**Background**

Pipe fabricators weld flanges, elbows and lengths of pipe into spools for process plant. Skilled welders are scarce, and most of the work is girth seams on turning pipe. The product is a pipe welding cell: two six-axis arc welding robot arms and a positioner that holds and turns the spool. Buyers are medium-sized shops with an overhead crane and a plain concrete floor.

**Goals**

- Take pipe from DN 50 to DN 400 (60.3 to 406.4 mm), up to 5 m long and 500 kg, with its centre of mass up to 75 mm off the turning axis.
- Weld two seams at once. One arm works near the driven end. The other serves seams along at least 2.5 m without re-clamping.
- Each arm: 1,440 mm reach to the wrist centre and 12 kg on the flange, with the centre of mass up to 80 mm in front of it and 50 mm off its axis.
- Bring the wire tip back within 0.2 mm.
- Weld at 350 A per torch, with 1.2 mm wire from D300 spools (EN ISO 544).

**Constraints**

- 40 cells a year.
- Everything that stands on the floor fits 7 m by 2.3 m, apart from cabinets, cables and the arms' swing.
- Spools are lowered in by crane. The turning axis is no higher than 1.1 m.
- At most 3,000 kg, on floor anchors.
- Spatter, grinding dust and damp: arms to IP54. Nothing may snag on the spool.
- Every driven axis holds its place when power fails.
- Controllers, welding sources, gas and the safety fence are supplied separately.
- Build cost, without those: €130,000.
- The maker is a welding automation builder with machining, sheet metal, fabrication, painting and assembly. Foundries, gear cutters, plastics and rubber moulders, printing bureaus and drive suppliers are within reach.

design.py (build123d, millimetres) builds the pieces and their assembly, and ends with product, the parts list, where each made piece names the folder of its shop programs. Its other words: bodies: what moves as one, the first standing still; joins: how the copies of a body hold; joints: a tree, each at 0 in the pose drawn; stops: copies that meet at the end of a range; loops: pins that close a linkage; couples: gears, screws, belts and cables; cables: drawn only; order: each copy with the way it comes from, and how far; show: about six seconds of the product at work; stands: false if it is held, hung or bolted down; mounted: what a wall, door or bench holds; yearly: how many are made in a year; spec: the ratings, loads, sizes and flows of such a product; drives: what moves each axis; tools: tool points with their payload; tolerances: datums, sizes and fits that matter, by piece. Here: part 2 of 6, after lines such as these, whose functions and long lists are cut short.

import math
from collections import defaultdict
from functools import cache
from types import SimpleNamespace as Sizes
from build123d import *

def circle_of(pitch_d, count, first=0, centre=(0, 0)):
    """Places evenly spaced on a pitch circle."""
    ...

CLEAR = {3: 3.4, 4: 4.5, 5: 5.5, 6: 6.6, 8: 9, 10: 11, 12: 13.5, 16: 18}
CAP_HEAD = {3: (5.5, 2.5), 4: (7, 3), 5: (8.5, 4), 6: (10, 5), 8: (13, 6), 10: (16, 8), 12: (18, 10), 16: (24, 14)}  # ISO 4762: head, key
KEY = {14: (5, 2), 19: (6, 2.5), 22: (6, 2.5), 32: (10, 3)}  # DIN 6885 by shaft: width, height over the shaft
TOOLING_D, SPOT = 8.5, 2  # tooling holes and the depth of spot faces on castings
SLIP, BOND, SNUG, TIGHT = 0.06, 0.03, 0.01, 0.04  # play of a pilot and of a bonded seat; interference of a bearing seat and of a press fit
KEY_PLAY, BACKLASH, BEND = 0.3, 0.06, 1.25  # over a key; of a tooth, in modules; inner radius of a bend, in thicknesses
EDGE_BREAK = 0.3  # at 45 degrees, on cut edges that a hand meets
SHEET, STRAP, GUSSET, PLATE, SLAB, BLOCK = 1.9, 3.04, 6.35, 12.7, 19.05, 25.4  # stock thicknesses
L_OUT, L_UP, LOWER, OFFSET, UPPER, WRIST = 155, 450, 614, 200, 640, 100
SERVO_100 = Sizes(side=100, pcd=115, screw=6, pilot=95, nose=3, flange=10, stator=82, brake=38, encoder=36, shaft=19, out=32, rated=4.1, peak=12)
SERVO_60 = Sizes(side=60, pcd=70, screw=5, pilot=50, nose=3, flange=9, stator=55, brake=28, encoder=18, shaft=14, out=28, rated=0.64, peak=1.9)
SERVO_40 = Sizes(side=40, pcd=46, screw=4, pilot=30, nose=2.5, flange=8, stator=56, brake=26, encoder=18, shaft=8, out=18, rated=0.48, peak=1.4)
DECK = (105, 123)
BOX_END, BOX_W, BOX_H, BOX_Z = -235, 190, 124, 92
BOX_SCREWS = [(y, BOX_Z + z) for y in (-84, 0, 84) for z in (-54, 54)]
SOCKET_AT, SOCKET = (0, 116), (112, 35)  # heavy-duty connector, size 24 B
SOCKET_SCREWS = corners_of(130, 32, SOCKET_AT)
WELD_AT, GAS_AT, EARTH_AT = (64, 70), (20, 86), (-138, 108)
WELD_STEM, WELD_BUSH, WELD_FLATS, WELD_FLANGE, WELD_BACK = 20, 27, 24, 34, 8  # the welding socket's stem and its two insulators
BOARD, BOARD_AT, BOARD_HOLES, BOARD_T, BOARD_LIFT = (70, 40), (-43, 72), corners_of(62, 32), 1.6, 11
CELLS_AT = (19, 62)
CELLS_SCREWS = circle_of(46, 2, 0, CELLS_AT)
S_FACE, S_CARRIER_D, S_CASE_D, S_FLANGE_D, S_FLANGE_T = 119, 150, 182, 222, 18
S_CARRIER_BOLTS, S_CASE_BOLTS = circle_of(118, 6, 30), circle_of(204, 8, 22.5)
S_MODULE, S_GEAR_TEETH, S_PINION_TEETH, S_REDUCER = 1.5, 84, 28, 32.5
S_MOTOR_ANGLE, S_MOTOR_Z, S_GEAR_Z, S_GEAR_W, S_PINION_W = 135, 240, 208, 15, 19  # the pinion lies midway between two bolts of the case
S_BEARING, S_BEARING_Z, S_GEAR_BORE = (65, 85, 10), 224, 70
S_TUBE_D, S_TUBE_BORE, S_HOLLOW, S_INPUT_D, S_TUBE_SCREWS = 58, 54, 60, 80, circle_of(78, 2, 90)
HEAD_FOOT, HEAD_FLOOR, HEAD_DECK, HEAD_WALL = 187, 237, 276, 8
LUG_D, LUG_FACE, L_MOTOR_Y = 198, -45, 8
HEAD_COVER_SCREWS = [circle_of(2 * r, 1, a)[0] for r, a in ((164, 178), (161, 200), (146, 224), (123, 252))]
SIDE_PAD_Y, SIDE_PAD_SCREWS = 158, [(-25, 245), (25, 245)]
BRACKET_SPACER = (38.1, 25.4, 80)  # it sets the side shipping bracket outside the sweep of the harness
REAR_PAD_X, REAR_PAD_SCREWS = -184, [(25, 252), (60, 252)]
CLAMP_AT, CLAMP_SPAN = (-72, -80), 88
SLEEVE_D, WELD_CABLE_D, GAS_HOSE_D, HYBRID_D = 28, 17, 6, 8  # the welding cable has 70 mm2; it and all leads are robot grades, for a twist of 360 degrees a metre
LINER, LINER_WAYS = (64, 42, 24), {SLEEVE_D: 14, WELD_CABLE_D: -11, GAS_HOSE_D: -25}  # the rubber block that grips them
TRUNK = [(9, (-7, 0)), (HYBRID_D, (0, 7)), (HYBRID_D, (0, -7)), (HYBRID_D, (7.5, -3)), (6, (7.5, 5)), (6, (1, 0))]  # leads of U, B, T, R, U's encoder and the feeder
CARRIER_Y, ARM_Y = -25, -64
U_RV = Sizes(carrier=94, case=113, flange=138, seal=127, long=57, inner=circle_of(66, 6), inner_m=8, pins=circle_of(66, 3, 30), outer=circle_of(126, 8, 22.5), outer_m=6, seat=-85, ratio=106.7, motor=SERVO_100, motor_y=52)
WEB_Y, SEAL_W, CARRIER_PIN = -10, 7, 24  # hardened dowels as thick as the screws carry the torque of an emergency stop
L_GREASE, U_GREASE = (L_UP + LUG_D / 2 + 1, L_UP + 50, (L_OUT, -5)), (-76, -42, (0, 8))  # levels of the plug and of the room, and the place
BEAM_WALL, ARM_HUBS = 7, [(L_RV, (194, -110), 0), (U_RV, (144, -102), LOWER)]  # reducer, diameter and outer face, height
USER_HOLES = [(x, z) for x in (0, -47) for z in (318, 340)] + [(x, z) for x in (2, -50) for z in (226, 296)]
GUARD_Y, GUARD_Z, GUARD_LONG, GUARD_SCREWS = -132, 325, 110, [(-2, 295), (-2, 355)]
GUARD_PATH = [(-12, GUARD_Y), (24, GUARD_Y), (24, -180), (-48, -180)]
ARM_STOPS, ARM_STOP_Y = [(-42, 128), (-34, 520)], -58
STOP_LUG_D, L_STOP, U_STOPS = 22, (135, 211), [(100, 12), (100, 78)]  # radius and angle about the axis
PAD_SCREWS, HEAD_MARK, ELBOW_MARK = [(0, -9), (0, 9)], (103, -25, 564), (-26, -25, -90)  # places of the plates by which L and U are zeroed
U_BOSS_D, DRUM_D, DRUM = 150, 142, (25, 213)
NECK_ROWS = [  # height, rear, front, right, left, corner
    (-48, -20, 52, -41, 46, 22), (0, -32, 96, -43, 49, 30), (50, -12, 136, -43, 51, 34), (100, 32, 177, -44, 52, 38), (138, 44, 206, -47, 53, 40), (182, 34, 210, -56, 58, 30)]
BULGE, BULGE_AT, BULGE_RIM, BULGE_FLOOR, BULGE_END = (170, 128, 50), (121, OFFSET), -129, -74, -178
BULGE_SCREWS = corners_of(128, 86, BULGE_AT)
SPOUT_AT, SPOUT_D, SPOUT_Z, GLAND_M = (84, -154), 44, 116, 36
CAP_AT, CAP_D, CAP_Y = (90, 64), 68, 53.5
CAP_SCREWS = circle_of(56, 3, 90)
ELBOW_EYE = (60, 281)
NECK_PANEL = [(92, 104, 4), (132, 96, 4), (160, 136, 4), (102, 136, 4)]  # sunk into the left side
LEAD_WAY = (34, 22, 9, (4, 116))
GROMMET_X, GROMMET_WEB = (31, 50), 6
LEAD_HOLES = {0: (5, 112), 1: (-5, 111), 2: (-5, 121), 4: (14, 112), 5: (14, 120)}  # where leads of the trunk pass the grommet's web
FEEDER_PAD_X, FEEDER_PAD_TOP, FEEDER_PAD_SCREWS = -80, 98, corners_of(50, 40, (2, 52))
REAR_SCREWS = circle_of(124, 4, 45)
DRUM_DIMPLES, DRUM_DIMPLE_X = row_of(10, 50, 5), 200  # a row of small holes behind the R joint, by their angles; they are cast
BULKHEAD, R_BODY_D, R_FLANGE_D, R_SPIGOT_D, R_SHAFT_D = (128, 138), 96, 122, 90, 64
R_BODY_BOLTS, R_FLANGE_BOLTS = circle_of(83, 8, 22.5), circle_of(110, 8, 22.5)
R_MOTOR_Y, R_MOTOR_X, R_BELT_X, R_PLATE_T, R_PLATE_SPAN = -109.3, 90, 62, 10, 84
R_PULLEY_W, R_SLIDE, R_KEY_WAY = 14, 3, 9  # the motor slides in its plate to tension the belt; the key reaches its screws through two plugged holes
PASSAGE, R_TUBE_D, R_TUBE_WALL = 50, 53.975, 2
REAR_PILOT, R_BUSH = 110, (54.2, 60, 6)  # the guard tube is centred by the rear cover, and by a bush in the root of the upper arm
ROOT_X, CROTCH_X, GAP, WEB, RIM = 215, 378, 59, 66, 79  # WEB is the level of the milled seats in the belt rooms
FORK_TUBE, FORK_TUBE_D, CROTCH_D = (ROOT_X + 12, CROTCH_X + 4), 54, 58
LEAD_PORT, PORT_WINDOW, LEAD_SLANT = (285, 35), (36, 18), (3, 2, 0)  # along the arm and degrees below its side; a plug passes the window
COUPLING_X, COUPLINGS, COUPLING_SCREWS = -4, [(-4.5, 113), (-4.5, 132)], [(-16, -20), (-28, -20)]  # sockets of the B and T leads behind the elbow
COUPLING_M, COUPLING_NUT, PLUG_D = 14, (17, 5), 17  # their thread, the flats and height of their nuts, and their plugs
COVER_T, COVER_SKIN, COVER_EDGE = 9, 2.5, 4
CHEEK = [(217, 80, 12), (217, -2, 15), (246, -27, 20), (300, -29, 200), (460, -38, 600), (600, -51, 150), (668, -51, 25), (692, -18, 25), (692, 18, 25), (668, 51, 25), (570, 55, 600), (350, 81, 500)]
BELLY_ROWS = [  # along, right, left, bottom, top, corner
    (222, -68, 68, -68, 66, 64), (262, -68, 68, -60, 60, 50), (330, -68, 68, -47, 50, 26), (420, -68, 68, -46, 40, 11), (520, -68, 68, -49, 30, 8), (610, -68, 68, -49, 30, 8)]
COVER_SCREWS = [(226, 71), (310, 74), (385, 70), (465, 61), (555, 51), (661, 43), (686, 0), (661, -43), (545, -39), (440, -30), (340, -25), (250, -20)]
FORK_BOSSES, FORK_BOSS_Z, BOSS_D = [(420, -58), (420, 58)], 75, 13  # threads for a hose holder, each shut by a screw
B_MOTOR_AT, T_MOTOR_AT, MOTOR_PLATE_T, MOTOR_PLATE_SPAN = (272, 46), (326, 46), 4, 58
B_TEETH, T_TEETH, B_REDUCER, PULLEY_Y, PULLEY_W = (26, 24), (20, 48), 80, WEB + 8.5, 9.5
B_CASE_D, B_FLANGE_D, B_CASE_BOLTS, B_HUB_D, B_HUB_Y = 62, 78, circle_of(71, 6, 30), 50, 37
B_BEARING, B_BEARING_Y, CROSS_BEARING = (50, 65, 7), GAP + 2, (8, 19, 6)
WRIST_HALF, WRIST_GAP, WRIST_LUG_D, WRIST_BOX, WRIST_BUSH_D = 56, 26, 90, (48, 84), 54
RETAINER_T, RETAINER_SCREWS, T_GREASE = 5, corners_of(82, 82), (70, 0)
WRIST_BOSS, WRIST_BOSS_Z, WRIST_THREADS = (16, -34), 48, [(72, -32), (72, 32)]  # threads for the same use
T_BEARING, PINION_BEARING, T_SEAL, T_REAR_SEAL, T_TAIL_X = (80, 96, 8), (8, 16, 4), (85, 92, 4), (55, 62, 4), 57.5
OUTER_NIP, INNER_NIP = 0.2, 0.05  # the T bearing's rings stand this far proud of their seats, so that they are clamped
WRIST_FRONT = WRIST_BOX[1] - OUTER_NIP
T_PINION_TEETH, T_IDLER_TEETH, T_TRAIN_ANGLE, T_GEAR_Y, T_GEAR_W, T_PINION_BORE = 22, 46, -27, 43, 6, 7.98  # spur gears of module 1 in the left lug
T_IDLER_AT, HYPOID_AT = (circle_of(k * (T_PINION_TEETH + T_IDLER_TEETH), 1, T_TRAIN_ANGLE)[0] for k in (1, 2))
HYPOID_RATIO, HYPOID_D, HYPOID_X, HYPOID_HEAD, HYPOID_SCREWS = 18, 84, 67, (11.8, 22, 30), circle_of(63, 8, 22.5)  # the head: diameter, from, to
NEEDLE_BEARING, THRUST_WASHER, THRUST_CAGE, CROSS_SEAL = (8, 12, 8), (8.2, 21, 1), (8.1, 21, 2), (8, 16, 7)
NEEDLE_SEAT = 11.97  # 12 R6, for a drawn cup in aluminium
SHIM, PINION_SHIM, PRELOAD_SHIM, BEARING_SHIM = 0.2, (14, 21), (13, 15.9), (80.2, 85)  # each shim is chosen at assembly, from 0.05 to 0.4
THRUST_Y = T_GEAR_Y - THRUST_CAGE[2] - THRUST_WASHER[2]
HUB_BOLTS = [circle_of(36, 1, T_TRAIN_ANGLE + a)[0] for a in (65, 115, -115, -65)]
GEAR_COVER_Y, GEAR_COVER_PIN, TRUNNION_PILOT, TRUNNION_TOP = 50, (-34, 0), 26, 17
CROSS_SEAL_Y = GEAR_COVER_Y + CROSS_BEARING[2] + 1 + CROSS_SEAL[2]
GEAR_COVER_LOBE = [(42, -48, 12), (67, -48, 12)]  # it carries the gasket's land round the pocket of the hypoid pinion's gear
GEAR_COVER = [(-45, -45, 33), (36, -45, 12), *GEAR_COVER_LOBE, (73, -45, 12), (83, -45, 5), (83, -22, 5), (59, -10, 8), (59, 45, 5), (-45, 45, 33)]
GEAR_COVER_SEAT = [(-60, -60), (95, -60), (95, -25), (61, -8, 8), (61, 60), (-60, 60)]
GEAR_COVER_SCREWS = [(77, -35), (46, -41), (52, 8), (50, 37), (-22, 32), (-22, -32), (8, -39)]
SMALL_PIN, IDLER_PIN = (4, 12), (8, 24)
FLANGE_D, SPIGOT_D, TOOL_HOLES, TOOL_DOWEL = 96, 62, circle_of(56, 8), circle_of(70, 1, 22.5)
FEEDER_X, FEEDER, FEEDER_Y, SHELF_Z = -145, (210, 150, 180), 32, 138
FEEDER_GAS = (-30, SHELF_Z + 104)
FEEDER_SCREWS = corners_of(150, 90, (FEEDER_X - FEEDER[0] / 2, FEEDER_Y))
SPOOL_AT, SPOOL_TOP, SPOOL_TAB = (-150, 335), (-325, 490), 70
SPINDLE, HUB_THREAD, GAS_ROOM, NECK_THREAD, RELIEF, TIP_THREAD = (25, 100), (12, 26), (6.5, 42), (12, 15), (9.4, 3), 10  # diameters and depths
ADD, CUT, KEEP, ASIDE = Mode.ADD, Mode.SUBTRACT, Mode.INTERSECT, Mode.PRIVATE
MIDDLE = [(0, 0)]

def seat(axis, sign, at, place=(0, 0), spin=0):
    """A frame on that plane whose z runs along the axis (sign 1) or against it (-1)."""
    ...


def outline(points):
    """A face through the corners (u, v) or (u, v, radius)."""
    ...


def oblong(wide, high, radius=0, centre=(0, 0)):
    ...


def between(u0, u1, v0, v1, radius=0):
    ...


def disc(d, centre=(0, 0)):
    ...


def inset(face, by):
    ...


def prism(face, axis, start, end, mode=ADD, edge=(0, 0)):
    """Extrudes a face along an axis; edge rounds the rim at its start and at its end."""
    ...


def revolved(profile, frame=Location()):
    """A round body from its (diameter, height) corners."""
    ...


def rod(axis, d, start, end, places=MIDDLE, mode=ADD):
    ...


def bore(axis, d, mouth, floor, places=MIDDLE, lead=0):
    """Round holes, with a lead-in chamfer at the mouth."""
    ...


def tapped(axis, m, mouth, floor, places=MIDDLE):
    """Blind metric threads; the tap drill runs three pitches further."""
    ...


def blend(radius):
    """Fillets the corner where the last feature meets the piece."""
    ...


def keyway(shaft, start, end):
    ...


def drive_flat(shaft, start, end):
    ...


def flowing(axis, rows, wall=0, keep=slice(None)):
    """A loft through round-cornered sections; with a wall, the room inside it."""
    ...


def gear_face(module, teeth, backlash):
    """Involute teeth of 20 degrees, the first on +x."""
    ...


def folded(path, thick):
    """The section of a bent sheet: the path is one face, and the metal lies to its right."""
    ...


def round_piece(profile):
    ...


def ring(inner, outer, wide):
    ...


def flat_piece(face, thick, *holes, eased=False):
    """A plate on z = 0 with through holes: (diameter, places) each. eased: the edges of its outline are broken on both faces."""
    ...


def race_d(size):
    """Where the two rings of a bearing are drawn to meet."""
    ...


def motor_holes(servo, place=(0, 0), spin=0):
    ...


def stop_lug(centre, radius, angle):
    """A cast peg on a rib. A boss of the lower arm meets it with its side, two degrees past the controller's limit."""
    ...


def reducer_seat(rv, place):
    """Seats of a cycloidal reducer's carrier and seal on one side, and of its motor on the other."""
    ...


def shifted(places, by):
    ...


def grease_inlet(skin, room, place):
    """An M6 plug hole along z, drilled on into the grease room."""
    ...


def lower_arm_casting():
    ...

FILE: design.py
def make_lower_arm():
    with BuildPart() as arm:
        add(lower_arm_casting())
        for rv, (_, outer), z in ARM_HUBS:
            bolts = shifted(rv.outer, (0, z))
            bore("y", rv.case, ARM_Y, CARRIER_Y - rv.long + 5, [(0, z)], lead=0.5)
            bore("y", rv.carrier + 13, ARM_Y, CARRIER_Y - rv.long - 3, [(0, z)])  # it steps in, so that a wall stands between the grease and the screw heads
            bore("y", CLEAR[rv.outer_m], ARM_Y, rv.seat, bolts)
            bore("y", CAP_HEAD[rv.outer_m][0] + 3, -130, rv.seat, bolts)
            bore("y", 6, outer, outer + 10, [(0, z)])  # grease outlet
        bore("y", 6, -60, -80, USER_HOLES)
        tapped("y", 6, GUARD_Y, GUARD_Y + 12, GUARD_SCREWS)
        tapped("y", 5, ARM_STOP_Y, ARM_STOP_Y - 8, [screw for place in ARM_STOPS for screw in shifted(PAD_SCREWS, place)])
    return arm.part


def elbow_housing_casting():
    drum_at = (0, OFFSET)
    with BuildPart() as neck_room:
        add(flowing("z", NECK_ROWS, 8, slice(3, 15)))
        rod("y", 136, -60, 70, mode=CUT)
        rod("x", DRUM_D - 2, BULKHEAD[0] - 8, 230, [drum_at], CUT)
    with BuildPart() as elbow:
        add(flowing("z", NECK_ROWS))
        prism(disc(U_BOSS_D), "y", LUG_FACE, U_RV.motor_y, edge=(0, 7))
        blend(4)
        prism(disc(DRUM_D, drum_at), "x", *DRUM, edge=(3, 0))
        blend(8)
        prism(oblong(*BULGE, BULGE_AT), "y", BULGE_RIM, -10)
        blend(5)
        prism(outline([(44, 260), (48, 290, 4), (70, 290, 4), (92, 260)]), "y", -14, 14, edge=(3, 3))  # lifting lug
        blend(3)
        prism(between(-38, 42, 16, FEEDER_PAD_TOP, 12), "x", FEEDER_PAD_X, 60, edge=(3, 0))  # pad of the feeder bracket
        prism(between(-12, 16, 46, 84, 10), "x", FEEDER_PAD_X, -36, CUT, edge=(0, 6))  # cored out
        rod("y", CAP_D, 20, CAP_Y, [CAP_AT])
        prism(outline(NECK_PANEL), "y", 49.5, 60, CUT)
        add([prism(disc(5), "y", DRUM_D / 2 - 2, DRUM_D / 2 + 1, ASIDE).moved(Pos(DRUM_DIMPLE_X, 0, OFFSET) * Rot(turn, 0, 0)) for turn in DRUM_DIMPLES], mode=CUT)
        for stop in U_STOPS:
            stop_lug((0, 0), *stop)
        prism(oblong(24, 50, 5, (ELBOW_MARK[0], ELBOW_MARK[2] + 6)), "y", LUG_FACE + 3, ELBOW_MARK[1])
        rod("z", 13, U_GREASE[0], U_GREASE[0] + 6, U_GREASE[2:])
        add(neck_room.part, mode=CUT)
        rod("y", CAP_D - 2, 38, CAP_Y - 1, [CAP_AT])
        bore("y", 42, CAP_Y, 10, [CAP_AT])
        add(revolved([(0, DRUM[0]), (REAR_PILOT - 5, DRUM[0]), (REAR_PILOT - 5, 41), (128, 48, 4), (128, BULKHEAD[0], 4), (0, BULKHEAD[0])], seat("x", 1, 0, drum_at)), mode=CUT)
        prism(bulge_room(), "y", BULGE_RIM, BULGE_FLOOR - SPOT, CUT)
        prism(between(52, 78, OFFSET - 39, OFFSET + 39, 7), "y", BULGE_FLOOR - 4, -40, CUT)  # way of the R belt
        prism(between(92, 118, 146, 168, 6), "y", BULGE_FLOOR - 4, -20, CUT)  # the leads pass from the motor room into the neck
        prism(oblong(*LEAD_WAY), "x", 20, 66, CUT)  # and out at its back
    return elbow.part


def bulge_room():
    return (oblong(BULGE[0] - 10, BULGE[1] - 10, BULGE[2] - 5, BULGE_AT) - [disc(16, place) for place in BULGE_SCREWS]).face()


def make_elbow_housing():
    drum_at = (0, OFFSET)
    with BuildPart() as elbow:
        add(elbow_housing_casting())
        reducer_seat(U_RV, (0, 0))
        bore("x", R_FLANGE_D + 4, DRUM[1], BULKHEAD[1] + 4, [drum_at])
        bore("x", R_FLANGE_D + 12, DRUM[1], DRUM[1] - SEAL_W, [drum_at], lead=0.5)
        bore("x", R_BODY_D, BULKHEAD[1] + 4, BULKHEAD[1], [drum_at], lead=0.5)
        bore("x", R_SHAFT_D + 6, BULKHEAD[1], BULKHEAD[0], [drum_at])
        bore("x", CLEAR[5], BULKHEAD[1], BULKHEAD[0], shifted(R_BODY_BOLTS, drum_at))
        bore("x", REAR_PILOT, DRUM[0], 44, [drum_at], lead=0.5)
        tapped("x", 4, DRUM[0], DRUM[0] + 10, shifted(REAR_SCREWS, drum_at))
        tapped("x", 8, FEEDER_PAD_X, FEEDER_PAD_X + 16, FEEDER_PAD_SCREWS)
        tapped("z", 4, FEEDER_PAD_TOP, FEEDER_PAD_TOP - 10, COUPLING_SCREWS)
        tapped("y", 4, CAP_Y, CAP_Y - 10, shifted(CAP_SCREWS, CAP_AT))
        tapped("y", 5, BULGE_RIM, BULGE_RIM + 12, BULGE_SCREWS)
        prism(r_plate_seat(), "y", BULGE_FLOOR - SPOT, BULGE_FLOOR, CUT)
        tapped("y", 5, BULGE_FLOOR, BULGE_FLOOR + 11, r_plate_screws())
        bore("y", 9, CAP_Y, LUG_FACE, [ELBOW_EYE])
        bore("y", 5, LUG_FACE + 3, ELBOW_MARK[1], shifted(PAD_SCREWS, ELBOW_MARK[::2]))
        bore("x", R_KEY_WAY, DRUM[0], 52, r_key_ways())
        grease_inlet(*U_GREASE)
    return elbow.part


def r_plate_seat():
    return oblong(24, R_PLATE_SPAN + 22, 10, (R_MOTOR_X - R_PLATE_T / 2, OFFSET))


def r_key_ways():
    return [place for place in motor_holes(SERVO_60, (R_MOTOR_Y, OFFSET)) if place[0] > R_MOTOR_Y]


def r_plate_screws():
    return [(R_MOTOR_X - R_PLATE_T / 2, OFFSET + k * R_PLATE_SPAN / 2) for k in (-1, 1)]


def motor_cover_casting():
    with BuildPart() as cover:
        skin = prism(oblong(*BULGE, BULGE_AT), "y", BULGE_RIM, BULGE_END, edge=(0, 16))
        rod("z", SPOUT_D, SPOUT_Z, 160, [SPOUT_AT])
        blend(2.5)
        prism(oblong(BULGE[0] - 10, BULGE[1] - 10, BULGE[2] - 5, BULGE_AT), "y", BULGE_RIM, BULGE_END + 4, CUT, edge=(0, 12))
        add([prism(disc(15, place), "y", BULGE_RIM, BULGE_END, ASIDE) & skin for place in BULGE_SCREWS])
        rod("z", SLEEVE_D + 2, SPOUT_Z, 165, [SPOUT_AT], CUT)
    return cover.part


def make_motor_cover():
    with BuildPart() as cover:
        add(motor_cover_casting())
        bore("y", CLEAR[5], BULGE_RIM, BULGE_END, BULGE_SCREWS)
        bore("y", 10, BULGE_END, BULGE_RIM - 25, BULGE_SCREWS)
        tapped("z", GLAND_M, SPOUT_Z, SPOUT_Z + 13, [SPOUT_AT])
    return cover.part


def make_harness_gland():
    """It grips and seals the harness sleeve."""
    with BuildPart() as gland:
        add(revolved([(0, -10), (GLAND_M, -10), (GLAND_M, 0), (39, 0), (39, 26, 4), (0, 26)]))
        for start, end in ((0, 5), (10, 20)):
            prism(outline(circle_of(46, 6)), "z", start, end)
        bore("z", SLEEVE_D, -10, 26)
    return gland.part


def cheek_room():
    """The belt room under a cheek cover, inside the rim and its screw bosses."""
    room = (inset(outline(CHEEK), 5) - [disc(12, place) for place in COVER_SCREWS]).faces().sort_by(SortBy.AREA)[-1]
    return inset(inset(room, 4.2), -4.2)


def upper_arm_casting():
    with BuildPart() as arm:
        prism(outline(CHEEK), "y", -RIM, RIM)
        add(flowing("x", BELLY_ROWS))
        prism(disc(DRUM_D), "x", ROOT_X, ROOT_X + 14, edge=(0, 3))
        prism(outline([(CROTCH_X, -GAP + 14, 40), (540, -GAP, 300), (720, -GAP), (720, GAP), (540, GAP, 300), (CROTCH_X, GAP - 14, 40)]), "z", -90, 90, CUT)
        for side in (-1, 1):
            prism(cheek_room(), "y", side * RIM, side * (WEB + SPOT), CUT, edge=(0, 2))
        prism(between(ROOT_X + 20, CROTCH_X - 8, -30, 72, 10), "y", -GAP + 1, GAP - 1, CUT, edge=(4, 4))  # motor room
        bore("x", CROTCH_D, CROTCH_X - 12, CROTCH_X + 20)
        rod("z", BOSS_D, FORK_BOSS_Z, FORK_BOSS_Z - 6, FORK_BOSSES)
    return arm.part


def motor_plate_screws(place):
    return [(place[0] + k * MOTOR_PLATE_SPAN / 2, place[1]) for k in (-1, 1)]


def motor_window(place):
    return oblong(SERVO_40.side + 6, SERVO_40.side + 2, 5, place)


def motor_plate_seat(side, place):
    return outline([(place[0] + x, place[1] - side * z, corner) for x, z, corner in wrist_plate_corners(2.5, 1.2)])


def make_upper_arm():
    with BuildPart() as arm:
        add(upper_arm_casting())
        bore("x", R_SPIGOT_D, ROOT_X, ROOT_X + 5, lead=0.5)
        bore("x", R_BUSH[1], ROOT_X + 5, ROOT_X + 5 + R_BUSH[2], lead=0.5)
        bore("x", PASSAGE + 6, ROOT_X, ROOT_X + 24)
        tapped("x", 5, ROOT_X, ROOT_X + 12, R_FLANGE_BOLTS)
        tapped("z", 5, FORK_BOSS_Z, FORK_BOSS_Z - 9, FORK_BOSSES)
        for side, place in ((-1, B_MOTOR_AT), (1, T_MOTOR_AT)):
            prism(motor_plate_seat(side, place), "y", side * RIM, side * WEB, CUT)
            prism(motor_window(place), "y", side * WEB, side * (GAP - 6), CUT)
            bore("y", 4, side * WEB, side * (GAP - 6), motor_plate_screws(place))
            tapped("y", 4, side * RIM, side * (RIM - 10), COVER_SCREWS)
        bore("y", B_FLANGE_D + 1, -RIM, -WEB, [(UPPER, 0)])
        bore("y", B_CASE_D, -WEB, -GAP, [(UPPER, 0)], lead=0.5)
        bore("y", 4, -WEB, -GAP, shifted(B_CASE_BOLTS, (UPPER, 0)))
        bore("y", B_BEARING[1] - SNUG, B_BEARING_Y + B_BEARING[2], B_BEARING_Y, [(UPPER, 0)], lead=0.5)
        bore("y", B_BEARING[1] - 4, B_BEARING_Y, GAP, [(UPPER, 0)])
    return arm.part


def make_cheek_cover(side):
    inner, outer = side * RIM, side * (RIM + COVER_T)
    with BuildPart() as cover:
        prism(outline(CHEEK), "y", inner, outer, edge=(0, COVER_EDGE))
        prism(cheek_room(), "y", inner, outer - side * COVER_SKIN, CUT)
        bore("y", CLEAR[4], outer, inner, COVER_SCREWS)
        bore("y", 8, outer, inner + side * 4, COVER_SCREWS)
    return cover.part


def wrist_face():
    half, short = WRIST_HALF, WRIST_HALF - 17
    return outline([(u, v, 10) for u, v in ((half, -short), (half, short), (short, half), (-short, half), (-half, short), (-half, -short), (-short, -half), (short, -half))])


def wrist_body_casting():
    radius = WRIST_LUG_D / 2
    with BuildPart() as wrist:
        prism(wrist_face(), "x", WRIST_BOX[0], WRIST_FRONT, edge=(5, 0))
        for side, corner in ((-1, radius), (1, radius - 12)):
            prism(outline([(-radius, -radius, corner), (64, -radius, 6), (64, radius, 6), (-radius, radius, corner)]), "y", side * WRIST_GAP, side * WRIST_HALF, edge=(5, 0))
        prism(outline([(30, -42), *GEAR_COVER_LOBE, (79, -42)]), "y", WRIST_GAP, WRIST_HALF)
        prism(outline(GEAR_COVER_SEAT), "y", GEAR_COVER_Y, WRIST_HALF, CUT)  # the gear cover lies flush
        rod("z", BOSS_D, WRIST_BOSS_Z, radius - 1, [WRIST_BOSS])
    return wrist.part


def make_wrist_body():
    front, back, floor, shoulder = WRIST_FRONT, WRIST_BOX[1] - T_BEARING[2], T_GEAR_Y - 1, THRUST_Y - SHIM
    with BuildPart() as wrist:
        add(wrist_body_casting())
        bore("x", T_BEARING[1] - SNUG, front, back, lead=0.5)
        bore("x", race_d(T_BEARING) + 2, front, back - 1)
        bore("x", HYPOID_D + 2, front, HYPOID_X - 2)
        bore("x", T_REAR_SEAL[1], HYPOID_X - 2, T_TAIL_X + 1, lead=0.5)
        bore("x", T_REAR_SEAL[0] + 1, front, T_TAIL_X - 0.5)
        bore("x", WRIST_BUSH_D, front, WRIST_BOX[0] - 0.5)
        tapped("x", 4, front, front - 8.5, RETAINER_SCREWS)
        bore("y", B_CASE_D + 4, -WRIST_HALF, -B_HUB_Y - 5)
        bore("y", B_HUB_D, -B_HUB_Y - 5, -B_HUB_Y, lead=0.5)
        bore("y", CLEAR[5], -B_HUB_Y, -WRIST_GAP, HUB_BOLTS)
        bore("y", 6, GEAR_COVER_Y, WRIST_GAP, HUB_BOLTS)  # the 4 mm key of the B reducer's screws passes the 5 mm core of these threads
        bore("y", T_IDLER_TEETH + 4, GEAR_COVER_Y, floor, [T_IDLER_AT])
        bore("y", T_PINION_TEETH + 3.5, GEAR_COVER_Y, floor, MIDDLE + [HYPOID_AT])
        bore("y", THRUST_WASHER[1] + 0.2, floor, shoulder, [HYPOID_AT])
        bore("y", NEEDLE_SEAT, shoulder, HYPOID_HEAD[1] - 0.5, [HYPOID_AT], lead=0.3)
        bore("y", IDLER_PIN[0], floor, floor - 10, [T_IDLER_AT])
        bore("y", SMALL_PIN[0], GEAR_COVER_Y, WRIST_GAP, [GEAR_COVER_PIN])
        tapped("y", 3, GEAR_COVER_Y, GEAR_COVER_Y - 8, GEAR_COVER_SCREWS)
        tapped("z", 5, WRIST_BOSS_Z, WRIST_BOSS_Z - 9, [WRIST_BOSS])
        tapped("z", 4, WRIST_HALF, WRIST_HALF - 8, WRIST_THREADS)
        for side in (-1, 1):  # grease inlet and outlet
            bore("z", BOSS_D, side * WRIST_HALF, side * (WRIST_HALF - SPOT), [T_GREASE])  # spot face
            bore("z", 6, side * (WRIST_HALF - SPOT), side * 40, [T_GREASE])
    return wrist.part


def make_gear_cover():
    """It is located by the idler's pin and a dowel, centres the trunnion, and preloads the hypoid pinion's bearings through a shim 0.01 thicker than the measured gap."""
    inner, outer = GEAR_COVER_Y, WRIST_HALF
    with BuildPart() as cover:
        prism(outline(GEAR_COVER), "y", inner, outer)
        bore("y", TRUNNION_PILOT, inner, outer, lead=0.3)
        bore("y", PINION_BEARING[1] - SNUG, inner, inner + PINION_BEARING[2] + SHIM, [HYPOID_AT], lead=0.3)
        bore("y", 13, inner, inner + PINION_BEARING[2] + 0.5, [HYPOID_AT])
        bore("y", IDLER_PIN[0], inner, outer, [T_IDLER_AT])
        bore("y", SMALL_PIN[0], inner, outer, [GEAR_COVER_PIN])
        bore("y", CLEAR[6], inner, outer, HUB_BOLTS)
        bore("y", CLEAR[3], inner, outer, GEAR_COVER_SCREWS)
        bore("y", 6.5, outer, outer - 3, GEAR_COVER_SCREWS)
    return cover.part


# ================================================================ arm: reducers, bought
def make_s_reducer_case():
    top = HEAD_FOOT - S_FACE
    with BuildPart() as case:
        add(revolved([(S_CARRIER_D + 0.1, 6), (S_CASE_D - SLIP, 6), (S_CASE_D - SLIP, top - S_FLANGE_T), (S_FLANGE_D, top - S_FLANGE_T), (S_FLANGE_D, top), (S_CASE_D - SLIP, top),
                      (S_CASE_D - SLIP, top + 6), (S_CARRIER_D + 0.1, top + 6), (S_CARRIER_D + 0.1, 56.1), (164.1, 56.1), (164.1, 15.9), (S_CARRIER_D + 0.1, 15.9)]))
        bore("z", CLEAR[10], top - S_FLANGE_T, top, S_CASE_BOLTS)
    return case.part


def make_s_reducer_carrier():
    d = S_CARRIER_D - SLIP
    with BuildPart() as carrier:
        add(revolved([(S_HOLLOW, 0), (d, 0), (d, 16), (164, 16), (164, 56), (d, 56), (d, 68), (S_INPUT_D + 0.1, 68), (S_INPUT_D + 0.1, 20), (S_HOLLOW, 20)]))
        bore("z", 10, 0, 20, S_CARRIER_BOLTS)
    return carrier.part


def make_s_reducer_input():
    gear, bearing = S_GEAR_Z - S_FACE, S_BEARING_Z - S_FACE
    return round_piece([(S_HOLLOW, 20.2), (S_INPUT_D, 20.2), (S_INPUT_D, gear), (S_GEAR_BORE + TIGHT, gear), (S_GEAR_BORE + TIGHT, bearing),
                        (S_BEARING[0] + SNUG, bearing), (S_BEARING[0] + SNUG, bearing + S_BEARING[2]), (S_HOLLOW, bearing + S_BEARING[2])])

def make_reducer_case(rv):
    face, inner, outer = CARRIER_Y - ARM_Y, rv.carrier + 0.1, rv.case - SLIP
    with BuildPart() as case:
        add(revolved([(inner, 8), (outer, 8), (outer, face - 16), (rv.flange, face - 16), (rv.flange, face), (outer, face), (outer, rv.long - 6), (rv.carrier + 10, rv.long - 6),
                      (rv.carrier + 10, rv.long + 2), (12, rv.long + 2), (12, rv.long + 0.5), (inner, rv.long + 0.5), (inner, rv.long - 11.9), (inner + 10, rv.long - 11.9), (inner + 10, 15.9), (inner, 15.9)]))
        bore("z", rv.outer_m, face, face - 16, rv.outer)
    return case.part


def make_reducer_carrier(rv):
    d, hole = rv.carrier - SLIP, rv.motor.shaft + 14
    with BuildPart() as carrier:
        add(revolved([(hole, 0), (d, 0), (d, 16), (rv.carrier + 10, 16), (rv.carrier + 10, rv.long - 12), (d, rv.long - 12), (d, rv.long), (hole, rv.long)]))
        bore("z", rv.inner_m, 0, 20, rv.inner)
        bore("z", rv.inner_m, 0, CARRIER_PIN / 2, rv.pins)
    return carrier.part


def input_screw(rv):
    """Length of the M6 screw that draws an input gear onto its motor shaft, and the level of its head."""
    shaft_end = rv.motor_y - rv.motor.out
    long = 10 * round((shaft_end - CARRIER_Y + rv.long) / 10)
    return long, shaft_end - long + 12


def make_reducer_input(rv):
    shaft, start, end = rv.motor.shaft, CARRIER_Y - rv.motor_y + rv.motor.out, CARRIER_Y - input_screw(rv)[1]
    with BuildPart() as gear:
        add(revolved([(shaft, start - 17), (shaft + 12, start - 17), (shaft + 12, 20), (18, 24), (18, rv.long), (12, rv.long), (12, end), (CLEAR[6], end), (CLEAR[6], start), (shaft, start)]))
        keyway(shaft, start - 17, start)
    return gear.part


def make_r_reducer_body():
    """Circular spline and inner race of the crossed roller bearing; z = 0 lies on the bulkhead."""
    d = R_BODY_D - SLIP
    with BuildPart() as body:
        add(revolved([(R_SHAFT_D + 2.1, 0), (d, 0), (d, 63), (100, 63), (100, 69), (d, 69), (d, 72), (R_SHAFT_D + 2.1, 72), (R_SHAFT_D + 2.1, 50.1), (80.1, 50.1), (80.1, 29.9), (R_SHAFT_D + 2.1, 29.9)]))
        bore("z", 5, 0, 14, R_BODY_BOLTS)
    return body.part


def make_r_reducer_output():
    face = ROOT_X - BULKHEAD[1]
    with BuildPart() as output:
        add(revolved([(R_BODY_D + 0.1, face - 20), (R_FLANGE_D, face - 20), (R_FLANGE_D, face), (R_SPIGOT_D - SLIP, face), (R_SPIGOT_D - SLIP, face + 4), (PASSAGE + 6, face + 4),
                      (PASSAGE + 6, 72.5), (R_BODY_D + 0.1, 72.5), (R_BODY_D + 0.1, 69.1), (100.1, 69.1), (100.1, 62.9), (R_BODY_D + 0.1, 62.9)]))
        bore("z", CLEAR[5], face - 20, face, R_FLANGE_BOLTS)
    return output.part


def make_r_wave_generator():
    tail, d = R_BELT_X - BULKHEAD[1], R_SHAFT_D
    with BuildPart() as generator:
        add(revolved([(PASSAGE + 6, tail), (d, tail), (d, tail + R_PULLEY_W), (d + 2, tail + R_PULLEY_W), (d + 2, 30), (80, 30), (80, 50), (d + 2, 50), (d + 2, 72), (PASSAGE + 6, 72)]))
        drive_flat(d, tail, tail + R_PULLEY_W)
    return generator.part


def make_b_reducer_case():
    """z is the distance from the middle of the fork."""
    d = B_CASE_D - SLIP
    with BuildPart() as case:
        add(revolved([(B_HUB_D + 0.1, 44), (d, 44), (d, WEB), (B_FLANGE_D - 1, WEB), (B_FLANGE_D, WEB + 0.5), (B_FLANGE_D, WEB + 4), (40, WEB + 4), (36, WEB + 7), (10.1, WEB + 7), (10.1, 62), (B_HUB_D + 0.1, 62),
                      (B_HUB_D + 0.1, 54.1), (55.1, 54.1), (55.1, 47.9), (B_HUB_D + 0.1, 47.9)]))
        bore("z", CLEAR[4], WEB, WEB + 4, B_CASE_BOLTS)
    return case.part


def make_b_reducer_output():
    d = B_HUB_D - SLIP
    with BuildPart() as output:
        add(revolved([(0, B_HUB_Y), (d, B_HUB_Y), (d, 48), (55, 48), (55, 54), (d, 54), (d, 61.5), (44, 61.5), (44, 52), (0, 52)]))
        bore("z", 5, B_HUB_Y, B_HUB_Y + 11, HUB_BOLTS)
    return output.part


def make_b_wave_generator():
    end = PULLEY_Y + PULLEY_W
    with BuildPart() as generator:
        add(revolved([(0, 53), (43.8, 53), (43.8, 61.8), (10, 61.8), (10, PULLEY_Y), (8, PULLEY_Y), (8, end), (0, end)]))
        drive_flat(8, PULLEY_Y, end)
    return generator.part


def make_t_ring_gear():
    """The ring of the hypoid set, drawn to the roots of its teeth; z is the distance from the B axis. Its back clamps the bearing's inner ring through a shim."""
    back, hole = WRIST_BOX[1] - T_BEARING[2] - SHIM, T_REAR_SEAL[0] + SLIP
    with BuildPart() as gear:
        add(revolved([(hole, HYPOID_X + 3), (70, HYPOID_X + 3), (72, HYPOID_X), (HYPOID_D, HYPOID_X), (HYPOID_D, back), (hole, back)]))
        bore("z", CLEAR[3], HYPOID_X, back, HYPOID_SCREWS)
    return gear.part


def make_ring_shim():
    """It sets the backlash of the hypoid set."""
    return flat_piece(disc(HYPOID_D), SHIM, (T_REAR_SEAL[0] + 0.2, MIDDLE), (CLEAR[3], HYPOID_SCREWS))


def make_hypoid_pinion():
    """z is the distance from the middle of the fork. At T's peak torque the needle bearing close behind the head takes 0.8 kN (static rating 2.6), and the
    angular contact bearing at the tail 0.4 (0.6). That one and a needle thrust bearing (11 kN) are preloaded against each other and take the 0.5 kN of thrust;
    the shim under the thrust washer sets the mounting distance."""
    (d, start, end), journal, top = HYPOID_HEAD, PINION_BEARING[0] + SNUG / 2, GEAR_COVER_Y + PINION_BEARING[2]
    return round_piece([(0, start), (d - 1, start), (d, end), (journal, end + 1.5), (journal, top - 0.5), (7, top), (0, top)])


def make_needle_bearing():
    """Its rollers run on the hardened, ground shaft of the pinion."""
    shaft, outer, wide = NEEDLE_BEARING
    return ring(shaft + SLIP / 2, outer, wide)


# ================================================================ arm: gears, shafts and small pieces
def spur_gear(module, teeth, wide, hole):
    with BuildPart() as gear:
        prism(gear_face(module, teeth, BACKLASH * module), "z", 0, wide)
        bore("z", hole, 0, wide, lead=0.5)
        bore("z", hole, wide, 0, lead=0.5)
        if hole in KEY:
            keyway(hole, 0, wide)
    return gear.part


def make_s_centre_gear():
    return spur_gear(S_MODULE, S_GEAR_TEETH, S_GEAR_W, S_GEAR_BORE)


def make_s_pinion():
    return spur_gear(S_MODULE, S_PINION_TEETH, S_PINION_W, SERVO_100.shaft)


def make_t_pinion():
    """Both faces are ground, as either may be the raceway of the needle thrust cage."""
    return spur_gear(1, T_PINION_TEETH, T_GEAR_W, T_PINION_BORE)


def make_t_idler():
    return spur_gear(1, T_IDLER_TEETH, T_GEAR_W, CROSS_BEARING[1] - SNUG)


def make_t_spacer():
    return ring(8.1, 11, 1)


def make_shaft_washer():
    return flat_piece(disc(28), STRAP, (CLEAR[6], MIDDLE))


def make_s_guard_tube():
    """The leads fill a third of its bore; both mouths are flared. The base centres it, and its top has a lead-in for the S seal."""
    long, d = S_MOTOR_Z - DECK[0], S_TUBE_D - SLIP
    with BuildPart() as tube:
        add(revolved([(S_TUBE_BORE + 6, -5), (90, -5), (90, 0), (d, 0), (d, long - 1.5), (d - 0.8, long), (S_TUBE_BORE + 1.6, long), (S_TUBE_BORE, long - 3), (S_TUBE_BORE, -1), (S_TUBE_BORE + 2, -4)]))
        bore("z", CLEAR[5], -5, 0, S_TUBE_SCREWS)
    return tube.part


def make_r_guard_tube():
    return ring(R_TUBE_D - 2 * R_TUBE_WALL, R_TUBE_D, ROOT_X + 5 + R_BUSH[2] - DRUM[0])


def make_r_tube_bush():
    """It turns round the far end of the guard tube, and keeps that within 0.2 of the middle of the wave generator's bore, which leaves 1 a side."""
    hole, outer, wide = R_BUSH[0], R_BUSH[1] + 2 * TIGHT, R_BUSH[2]
    return round_piece([(hole + 2, 0), (outer, 0), (outer, wide - 0.5), (outer - 1, wide), (hole, wide), (hole, 1)])


def lead_port(side):
    """The frame of the window by which a wrist motor's lead leaves the fork tube, along y."""
    return Pos(LEAD_PORT[0], 0) * Rot(side * (90 - LEAD_PORT[1]) - 90, 0, 0)


def port_window(grow=0):
    long, wide = PORT_WINDOW
    return oblong(long + grow, wide + grow, (wide + grow) / 2 - 1)


def make_fork_tube():
    """It shuts the torch cable's passage off from the wrist motors and belts. The two leads pass its windows with their plugs on."""
    (start, end), collar = FORK_TUBE, PASSAGE + 5.6
    with BuildPart() as tube:
        add(revolved([(PASSAGE, start), (collar, start), (collar, start + 10), (FORK_TUBE_D, start + 12), (FORK_TUBE_D, end, 0.5), (PASSAGE, end, 1.2)], seat("x", 1, 0)))
        add([prism(port_window(), "y", 10, FORK_TUBE_D, ASIDE).moved(lead_port(side)) for side in (-1, 1)], mode=CUT)
    return tube.part


def make_port_grommet():
    """It is slit, goes round the lead, and shuts the window. Drawn free, without slit and inner lip"""
    with BuildPart() as grommet:
        for grow, inner in ((0.4, PASSAGE), (5, FORK_TUBE_D)):
            add(prism(port_window(grow), "y", 0, FORK_TUBE_D, ASIDE) & prism(disc(FORK_TUBE_D + 3) - disc(inner), "x", -30, 30, ASIDE))
        add(Solid.make_cylinder(HYBRID_D / 2, 40, Plane((0, FORK_TUBE_D / 2, 0), z_dir=LEAD_SLANT).offset(-20)), mode=CUT)
    return grommet.part


def make_motor_plug():
    """The angled hybrid plug on the end of a wrist motor; its lead leaves along x."""
    with BuildPart() as plug:
        prism(between(-7, 7, 0, 12, 3), "x", -8, 11)
        rod("x", HYBRID_D + 2, 11, 17, [(0, 6)])
    return plug.part


COUPLING_PATH = [(COUPLING_X, COUPLINGS[1][1] + 11), (COUPLING_X, FEEDER_PAD_TOP), (COUPLING_X - 30, FEEDER_PAD_TOP)]


def make_coupling_bracket():
    with BuildPart() as bracket:
        prism(folded(COUPLING_PATH, SHEET), "y", -26, 6)
        bore("x", COUPLING_M + 0.2, COUPLING_X, COUPLING_X - SHEET, COUPLINGS)
        bore("z", CLEAR[4], FEEDER_PAD_TOP, FEEDER_PAD_TOP + SHEET, COUPLING_SCREWS)
    return bracket.part


def make_lead_socket():
    return round_piece([(0, -4), (PLUG_D + 1, -4), (PLUG_D + 1, 0), (COUPLING_M, 0), (COUPLING_M, 14), (0, 14)])


def make_coupling_nut():
    flats, high = COUPLING_NUT
    return flat_piece(outline(circle_of(flats / math.cos(math.pi / 6), 6)), high, (COUPLING_M, MIDDLE))


def make_lead_plug():
    return round_piece([(COUPLING_M, 0), (PLUG_D, 0), (PLUG_D, 20), (HYBRID_D + 2, 30), (0, 30), (0, 6), (COUPLING_M, 6)])


def make_fork_grommet():
    """Drawn free."""
    return round_piece([(FORK_TUBE_D - 1.2, 0, 0.8), (CROTCH_D + 0.6, 0, 0.8), (CROTCH_D + 0.6, 8, 0.8), (FORK_TUBE_D - 1.2, 8, 0.8)])


def make_rear_cover():
    """z = 0 lies on the drum's rear face."""
    with BuildPart() as cover:
        add(revolved([(55.1, -14), (65, -14), (66, -13.5), (66, -4), (REAR_PILOT - 1, -4), (REAR_PILOT - SLIP, -3.5), (REAR_PILOT - SLIP, 0), (136, 0), (136, 7), (130, 10),
                      (56, 10), (PASSAGE, 7), (PASSAGE, 0), (54.1, 0), (54.1, -13.5)]))
        bore("z", CLEAR[4], 10, 0, REAR_SCREWS)
        bore("z", 8, 10, 4, REAR_SCREWS)
    return cover.part


def make_grommet():
    """Its web is slit to each hole, closes round the leads, and shuts the room of the R belt and motor."""
    outer, inner = GROMMET_X
    with BuildPart() as grommet:
        prism(inset(oblong(*LEAD_WAY), -0.4), "x", outer, inner, edge=(1, 1))  # drawn without its lips and slits
        prism(inset(oblong(*LEAD_WAY), 1.5), "x", outer, inner - GROMMET_WEB, CUT)
        for lead, place in LEAD_HOLES.items():
            bore("x", TRUNK[lead][0], inner, inner - GROMMET_WEB, [place])
    return grommet.part


def make_wrist_bush():
    outer = WRIST_BUSH_D + 0.2
    return round_piece([(PASSAGE, 0, 1.8), (outer, 0), (outer, 9), (PASSAGE, 9, 0.5)])


def make_elbow_cap():
    with BuildPart() as cap:
        add(revolved([(0, 0), (CAP_D, 0), (CAP_D, 3), (CAP_D - 2, 4), (0, 4)]))
        bore("z", CLEAR[4], 4, 0, [(u, -v) for u, v in CAP_SCREWS])
    return cap.part


def r_plate_face():
    """The motor's axis is the origin; the feet stand at +x."""
    foot, half = BULGE_FLOOR - R_MOTOR_Y, R_PLATE_SPAN / 2 + 7
    return outline([(-35, -33, 5), (foot - 8, -33, 4.2), (foot - 8, -half), (foot, -half), (foot, half), (foot - 8, half), (foot - 8, 33, 4.2), (-35, 33, 5)])


def r_motor_slots():
    """Each slot with the level of its floor."""
    slot = lambda d, place: oblong(d + R_SLIDE, d, d / 2, place)
    return [(slot(SERVO_60.pilot, (0, 0)), 0)] + [(slot(d, place), floor) for d, floor in ((10, 4.5), (CLEAR[5], 0)) for place in motor_holes(SERVO_60)]


def make_blanking_plug():
    return round_piece([(0, 0), (13, 0, 1), (13, 2), (R_KEY_WAY + 0.3, 2), (R_KEY_WAY + 0.3, 10, 1), (0, 10)])


def make_r_motor_plate():
    foot = BULGE_FLOOR - R_MOTOR_Y
    with BuildPart() as plate:
        prism(r_plate_face(), "z", 0, R_PLATE_T)
        for slot, floor in r_motor_slots():
            prism(slot, "z", R_PLATE_T, floor, CUT)
        bore("x", CLEAR[5], foot, foot - 8, [(k * R_PLATE_SPAN / 2, R_PLATE_T / 2) for k in (-1, 1)])
    return plate.part


def wrist_plate_corners(along=0, across=0):
    half = MOTOR_PLATE_SPAN / 2 + 6.5 + along
    return [(half, 19 + across, 5), (-half, 23 + across, 5), (-half, -19 - across, 5), (half, -23 - across, 5)]


def wrist_plate_face():
    return outline(wrist_plate_corners())


def tension_slots():
    return [oblong(7.5, CLEAR[4], CLEAR[4] / 2, place) for place in motor_plate_screws((0, 0))]


def make_wrist_motor_plate():
    with BuildPart() as plate:
        prism(wrist_plate_face(), "z", 0, MOTOR_PLATE_T)
        bore("z", SERVO_40.pilot, 0, MOTOR_PLATE_T, lead=0.5)
        bore("z", CLEAR[4], 0, MOTOR_PLATE_T, motor_holes(SERVO_40))
        for slot in tension_slots():
            prism(slot, "z", 0, MOTOR_PLATE_T, CUT)
    return plate.part


def make_trunnion():
    """z = 0 lies on the gear cover. It carries the cross shaft in a sealed bearing at each end; the lip seal between them keeps the gears' grease off the belt."""
    journal, collar, top, foot = B_BEARING[0] + SNUG, B_BEARING_Y + B_BEARING[2] - WRIST_HALF, TRUNNION_TOP, GEAR_COVER_Y - WRIST_HALF
    pilot, cup, wide = TRUNNION_PILOT - SNUG * 2, CROSS_BEARING[1] - SNUG, CROSS_BEARING[2]
    seal, stop = CROSS_SEAL[1], CROSS_SEAL_Y - WRIST_HALF
    with BuildPart() as trunnion:
        add(revolved([(cup + 1, foot), (pilot - 1, foot), (pilot, foot + 0.5), (pilot, 0), (journal - 1, 0), (journal, 0.5), (journal, collar), (55, collar), (55, top),
                      (cup + 1, top), (cup, top - 0.5), (cup, top - wide), (14, top - wide), (14, stop), (seal, stop), (seal, foot + wide + 0.5), (seal + 0.5, foot + wide), (cup, foot + wide), (cup, foot + 0.5)]))
        bore("z", CLEAR[6], top, 0, [(x, -z) for x, z in HUB_BOLTS])
        bore("z", 10.5, top, top - 6, [(x, -z) for x, z in HUB_BOLTS])
    return trunnion.part


def make_cross_shaft():
    """z is the distance from the middle of the fork."""
    end, collar, journal = PULLEY_Y + PULLEY_W, WRIST_HALF + TRUNNION_TOP, CROSS_BEARING[0] + SNUG / 2
    with BuildPart() as shaft:
        add(revolved([(0, T_GEAR_Y), (7.2, T_GEAR_Y), (journal, T_GEAR_Y + 0.4), (journal, collar), (11, collar), (11, PULLEY_Y), (8, PULLEY_Y), (8, end - 0.4), (7.2, end), (0, end)]))
        drive_flat(8, PULLEY_Y, end)
    return shaft.part


def make_bearing_retainer():
    """It bears on the T bearing's split outer ring; liquid gasket fills the gap to the wrist body."""
    with BuildPart() as retainer:
        prism(wrist_face(), "z", 0, RETAINER_T)
        bore("z", T_SEAL[1], RETAINER_T, 0, lead=0.5)
        bore("z", CLEAR[4], RETAINER_T, 0, RETAINER_SCREWS)
    return retainer.part


def make_tool_flange():
    """z is the distance from the B axis."""
    front, journal, tail, step = WRIST_BOX[1], T_BEARING[0] + SNUG, T_REAR_SEAL[0], WRIST_BOX[1] - T_BEARING[2] + INNER_NIP
    with BuildPart() as flange:
        add(revolved([(PASSAGE + 1, T_TAIL_X), (tail - 1, T_TAIL_X), (tail, T_TAIL_X + 1), (tail, step), (journal - 1, step),
                      (journal, step + 0.5), (journal, front + SHIM), (T_SEAL[0], front + SHIM), (T_SEAL[0], front + 6), (FLANGE_D, front + 6), (FLANGE_D, WRIST - 3), (FLANGE_D - 2, WRIST - 2),
                      (SPIGOT_D - SLIP, WRIST - 2), (SPIGOT_D - SLIP, WRIST - 0.3), (SPIGOT_D - 0.6, WRIST), (PASSAGE, WRIST), (PASSAGE, T_TAIL_X + 0.5)]))
        tapped("z", 4, WRIST, WRIST - 9, TOOL_HOLES)
        tapped("z", 3, step, step + 7, HYPOID_SCREWS)
        bore("z", SMALL_PIN[0], WRIST - 2, front + 6, TOOL_DOWEL)
    return flange.part


def make_stop_pad():
    return flat_piece(oblong(20, 32, 3), STRAP, (CLEAR[5], PAD_SCREWS))


def make_head_cover():
    rim = [(*circle_of(2 * r, 1, a)[0], corner) for r, a, corner in ((176, 172, 4), (181, 191, 100), (169, 214, 100), (148, 239, 100), (131, 262, 4))]
    return flat_piece(outline(rim + [(-14, -44, 6), (-50, -20, 30), (-112, 10, 10)]), GUSSET, (CLEAR[5], HEAD_COVER_SCREWS), (5, clamp_screws()))


def clamp_screws():
    return circle_of(CLAMP_SPAN, 2, 0, CLAMP_AT)


CLAMP_PATH = [(CLAMP_SPAN / 2 + 8, 0), (LINER[0] / 2, 0), (LINER[0] / 2, LINER[1]), (-LINER[0] / 2, LINER[1]), (-LINER[0] / 2, 0), (-CLAMP_SPAN / 2 - 8, 0)]


def make_clamp_liner():
    """Drawn free: it is a little taller than its clamp. It is slit to each hole, which is not drawn"""
    wide, high, long = LINER
    with BuildPart() as liner:
        prism(between(-wide / 2, wide / 2, 0, high + 0.3, 4), "y", -long / 2, long / 2)
        for d, x in LINER_WAYS.items():
            bore("y", d, -long / 2, long / 2, [(x, high / 2)])
    return liner.part


def make_harness_clamp():
    with BuildPart() as clamp:
        prism(folded(CLAMP_PATH, SHEET), "y", -9, 9)
        bore("z", CLEAR[5], 0, SHEET, circle_of(CLAMP_SPAN, 2))
    return clamp.part


def make_harness_guard():
    with BuildPart() as guard:
        prism(folded(GUARD_PATH, STRAP), "z", GUARD_Z - GUARD_LONG / 2, GUARD_Z + GUARD_LONG / 2)
        prism(between(GUARD_PATH[-1][0], 60, GUARD_Z - GUARD_LONG / 2, GUARD_Z + GUARD_LONG / 2, 18), "y", -200, -100, KEEP)
        bore("y", CLEAR[6], GUARD_Y, GUARD_Y - 5, GUARD_SCREWS)
        bore("y", 12, -190, -170, GUARD_SCREWS)  # for the driver
    return guard.part


def make_connector_plate():
    """Seen from inside the base."""
    with BuildPart() as plate:
        add(flat_piece(oblong(BOX_W, BOX_H, 10, (0, BOX_Z)), STRAP, (CLEAR[5], BOX_SCREWS), (CLEAR[4], SOCKET_SCREWS), (12.5, [GAS_AT]), (3, CELLS_SCREWS + shifted(BOARD_HOLES, BOARD_AT))))
        prism(Pos(*WELD_AT) * socket_key(0.3), "z", 0, STRAP, CUT)
        prism(oblong(*SOCKET, 3, SOCKET_AT), "z", 0, STRAP, CUT)
    return plate.part


def make_robot_socket():
    """The keyed multi-pole socket of the controller cable, with its plug's hood on."""
    with BuildPart() as socket:
        prism(oblong(140, 42, 4), "z", 0, 4)
        prism(oblong(118, 40, 6), "z", 4, 62, edge=(0, 5))
        rod("z", 34, 62, 78)
        prism(oblong(SOCKET[0] - 1, SOCKET[1] - 1, 3), "z", 0, -14)
        bore("z", CLEAR[4], 0, 4, shifted(SOCKET_SCREWS, (-SOCKET_AT[0], -SOCKET_AT[1])))
    return socket.part


def socket_key(play=0):
    """Two flats keep the welding socket from turning in the plate."""
    return (disc(WELD_BUSH + play) & oblong(WELD_FLATS + play, 2 * WELD_BUSH)).face()


def make_welding_socket():
    """The brass contact; its hexagon is moulded into the housing."""
    with BuildPart() as contact:
        rod("z", WELD_STEM, -20, 4)
        prism(outline(circle_of(25, 6)), "z", 4, 12)
    return contact.part


def make_socket_housing():
    """With the plug's boot on. Its shoulder bush passes through the plate and into the insulating cup."""
    with BuildPart() as housing:
        add(revolved([(0, 0), (WELD_FLANGE, 0), (WELD_FLANGE, 14), (26, 16), (24, 56), (0, 56)]))
        prism(socket_key(), "z", 0, -STRAP - 4)
        bore("z", WELD_STEM, -20, 4)
        prism(outline(circle_of(25, 6)), "z", 4, 12, CUT)
    return housing.part


def make_socket_cup():
    """It keeps the live nut 8 mm from the plate."""
    with BuildPart() as cup:
        add(ring(WELD_STEM + 0.2, WELD_FLANGE, WELD_BACK))
        prism(socket_key(0.3), "z", 0, 5, CUT)
    return cup.part


def make_socket_nut():
    return flat_piece(outline(circle_of(30, 6)), 6, (WELD_STEM, MIDDLE))


def make_gas_union():
    return round_piece([(4, -20), (12, -20), (12, 0), (16, 0), (16, 6), (12, 6), (12, 18), (4, 18)])


def make_union_nut():
    return flat_piece(outline(circle_of(18, 6)), 5, (12, MIDDLE))


def make_earth_lug():
    with BuildPart() as lug:
        add(flat_piece(between(-22, 6, -5.5, 5.5, 5), 1, (6.4, MIDDLE)))
        rod("x", 6, -14, -24, [(0, 3.5)])
    return lug.part


def make_backup_board():
    return flat_piece(oblong(*BOARD), BOARD_T, (3.2, BOARD_HOLES))


def make_board_pillar():
    with BuildPart() as pillar:
        prism(outline(circle_of(6.3, 6)), "z", 0, BOARD_LIFT)
        rod("z", 3, 0, -4)
        bore("z", 3, BOARD_LIFT, BOARD_LIFT - 7)
    return pillar.part


def make_battery_pack():
    with BuildPart() as pack:
        prism(oblong(54, 30, 3), "z", 0, 3)
        prism(oblong(36, 30, 8), "z", 3, 56, edge=(0, 2))
        bore("z", CLEAR[3], 0, 3, shifted(CELLS_SCREWS, (-CELLS_AT[0], -CELLS_AT[1])))
    return pack.part


def make_bracket_spacer():
    thick, high, long = BRACKET_SPACER
    with BuildPart() as spacer:
        prism(oblong(thick, high), "x", -long / 2, long / 2)
        bore("y", CLEAR[8], -thick / 2, thick / 2, [(x, 0) for x, _ in SIDE_PAD_SCREWS])
    return spacer.part


def make_side_shipping_bracket():
    """The yellow brackets come off when the cell is installed; for its trial runs they clear the arm and its cables over the whole range of L."""
    shape = [(40, 230, 6), (40, 262, 6), (-30, 336, 10), (-110, 340, 20), (-150, 382, 10), (-150, 438, 10), (-198, 438, 10), (-198, 360, 20), (-170, 290, 14), (-60, 290, 14), (-40, 230, 6)]
    return flat_piece(outline(shape), GUSSET, (CLEAR[8], SIDE_PAD_SCREWS), (22, [(-174, 414)]))


def make_rear_shipping_bracket():
    shape = [(8, 232, 6), (80, 232, 6), (130, 330, 20), (130, 440, 10), (20, 440, 10), (8, 330, 20)]
    return flat_piece(outline(shape), GUSSET, (CLEAR[8], REAR_PAD_SCREWS), (22, [(75, 408)]))


# ================================================================ welding gear
SHELF_PATH = [(FEEDER_X - FEEDER[0], SHELF_Z), (FEEDER_PAD_X, SHELF_Z), (FEEDER_PAD_X, -10)]


def make_feeder_shelf():
    with BuildPart() as shelf:
        prism(folded(SHELF_PATH, GUSSET), "y", FEEDER_Y - 72, FEEDER_Y + 64)
        bore("x", CLEAR[8], FEEDER_PAD_X, FEEDER_PAD_X - GUSSET, FEEDER_PAD_SCREWS)
        bore("z", CLEAR[8], SHELF_Z, SHELF_Z - GUSSET, FEEDER_SCREWS)
    return shelf.part


def make_feeder_gusset():
    x, z = FEEDER_PAD_X - GUSSET, SHELF_Z - GUSSET
    return flat_piece(outline([(x, -6), (x, z - 10), (x - 10, z), (x - 210, z), (x - 210, z - 10), (x - 14, -6)]), GUSSET)


def make_wire_feeder():
    """A four-roll feeder; its outlet lies on the R axis."""
    long, wide, high = FEEDER
    with BuildPart() as feeder:
        prism(between(FEEDER_X - long, FEEDER_X, SHELF_Z, SHELF_Z + high, 14), "y", FEEDER_Y - wide / 2, FEEDER_Y + wide / 2, edge=(6, 6))
        prism(between(FEEDER_X - long + 18, FEEDER_X - 18, SHELF_Z + 44, SHELF_Z + high - 14, 8), "y", FEEDER_Y - wide / 2 - 4, FEEDER_Y + wide / 2 + 4, edge=(2, 2))  # doors
        add(revolved([(0, -long - 26), (18, -long - 26), (18, 0), (64, 0), (64, 12), (46, 14), (46, 52), (34, 60), (0, 60)], seat("x", 1, FEEDER_X, (0, OFFSET))))
        rod("x", 26, FEEDER_X, FEEDER_X + 28, [(-22, SHELF_Z + 30), (62, SHELF_Z + 30)])  # sockets for welding current and control
        rod("x", 10, FEEDER_X, FEEDER_X + 16, [FEEDER_GAS])
        bore("z", 8, SHELF_Z, SHELF_Z + 14, FEEDER_SCREWS)
    return feeder.part


SPOOL_PATH = [(SIDE_PAD_Y, 222), (SIDE_PAD_Y, SPOOL_TOP[1]), (SIDE_PAD_Y + SPOOL_TAB, SPOOL_TOP[1])]
CONDUIT_AT = (SPOOL_TOP[0], SIDE_PAD_Y + SPOOL_TAB - 22)


def make_spool_arm():
    x, z = SPOOL_TOP
    with BuildPart() as arm:
        prism(folded(SPOOL_PATH, GUSSET), "x", x - 60, 60)
        prism(outline([(44, 222), (44, 268, 10), (-130, 372, 60), (x + 40, z - 24), (x + 40, z + 5), (x - 40, z + 5), (x - 40, z - 44, 10), (-60, 222)]), "y", 100, 300, KEEP)
        rims = arm.faces().filter_by(lambda face: any(abs(edge.length - GUSSET) < 0.01 for edge in face.edges()))
        chamfer(rims.edges().filter_by(lambda edge: abs(edge.length - GUSSET) > 0.01), EDGE_BREAK)
        bore("y", CLEAR[8], SIDE_PAD_Y, SIDE_PAD_Y + GUSSET, SIDE_PAD_SCREWS)
        bore("y", CLEAR[12], SIDE_PAD_Y, SIDE_PAD_Y + GUSSET, [SPOOL_AT])
        bore("z", 12, z, z - GUSSET, [CONDUIT_AT])
    return arm.part


def make_spool_spindle():
    d, long = SPINDLE
    with BuildPart() as spindle:
        add(revolved([(0, 0), (44, 0), (44, 6), (d, 6), (d, long), (34, long), (34, long + 18), (0, long + 18)]))
        prism(outline(circle_of(19.6, 6)), "z", long + 18, long + 26)
        bore("z", HUB_THREAD[0], 0, HUB_THREAD[1])
    return spindle.part
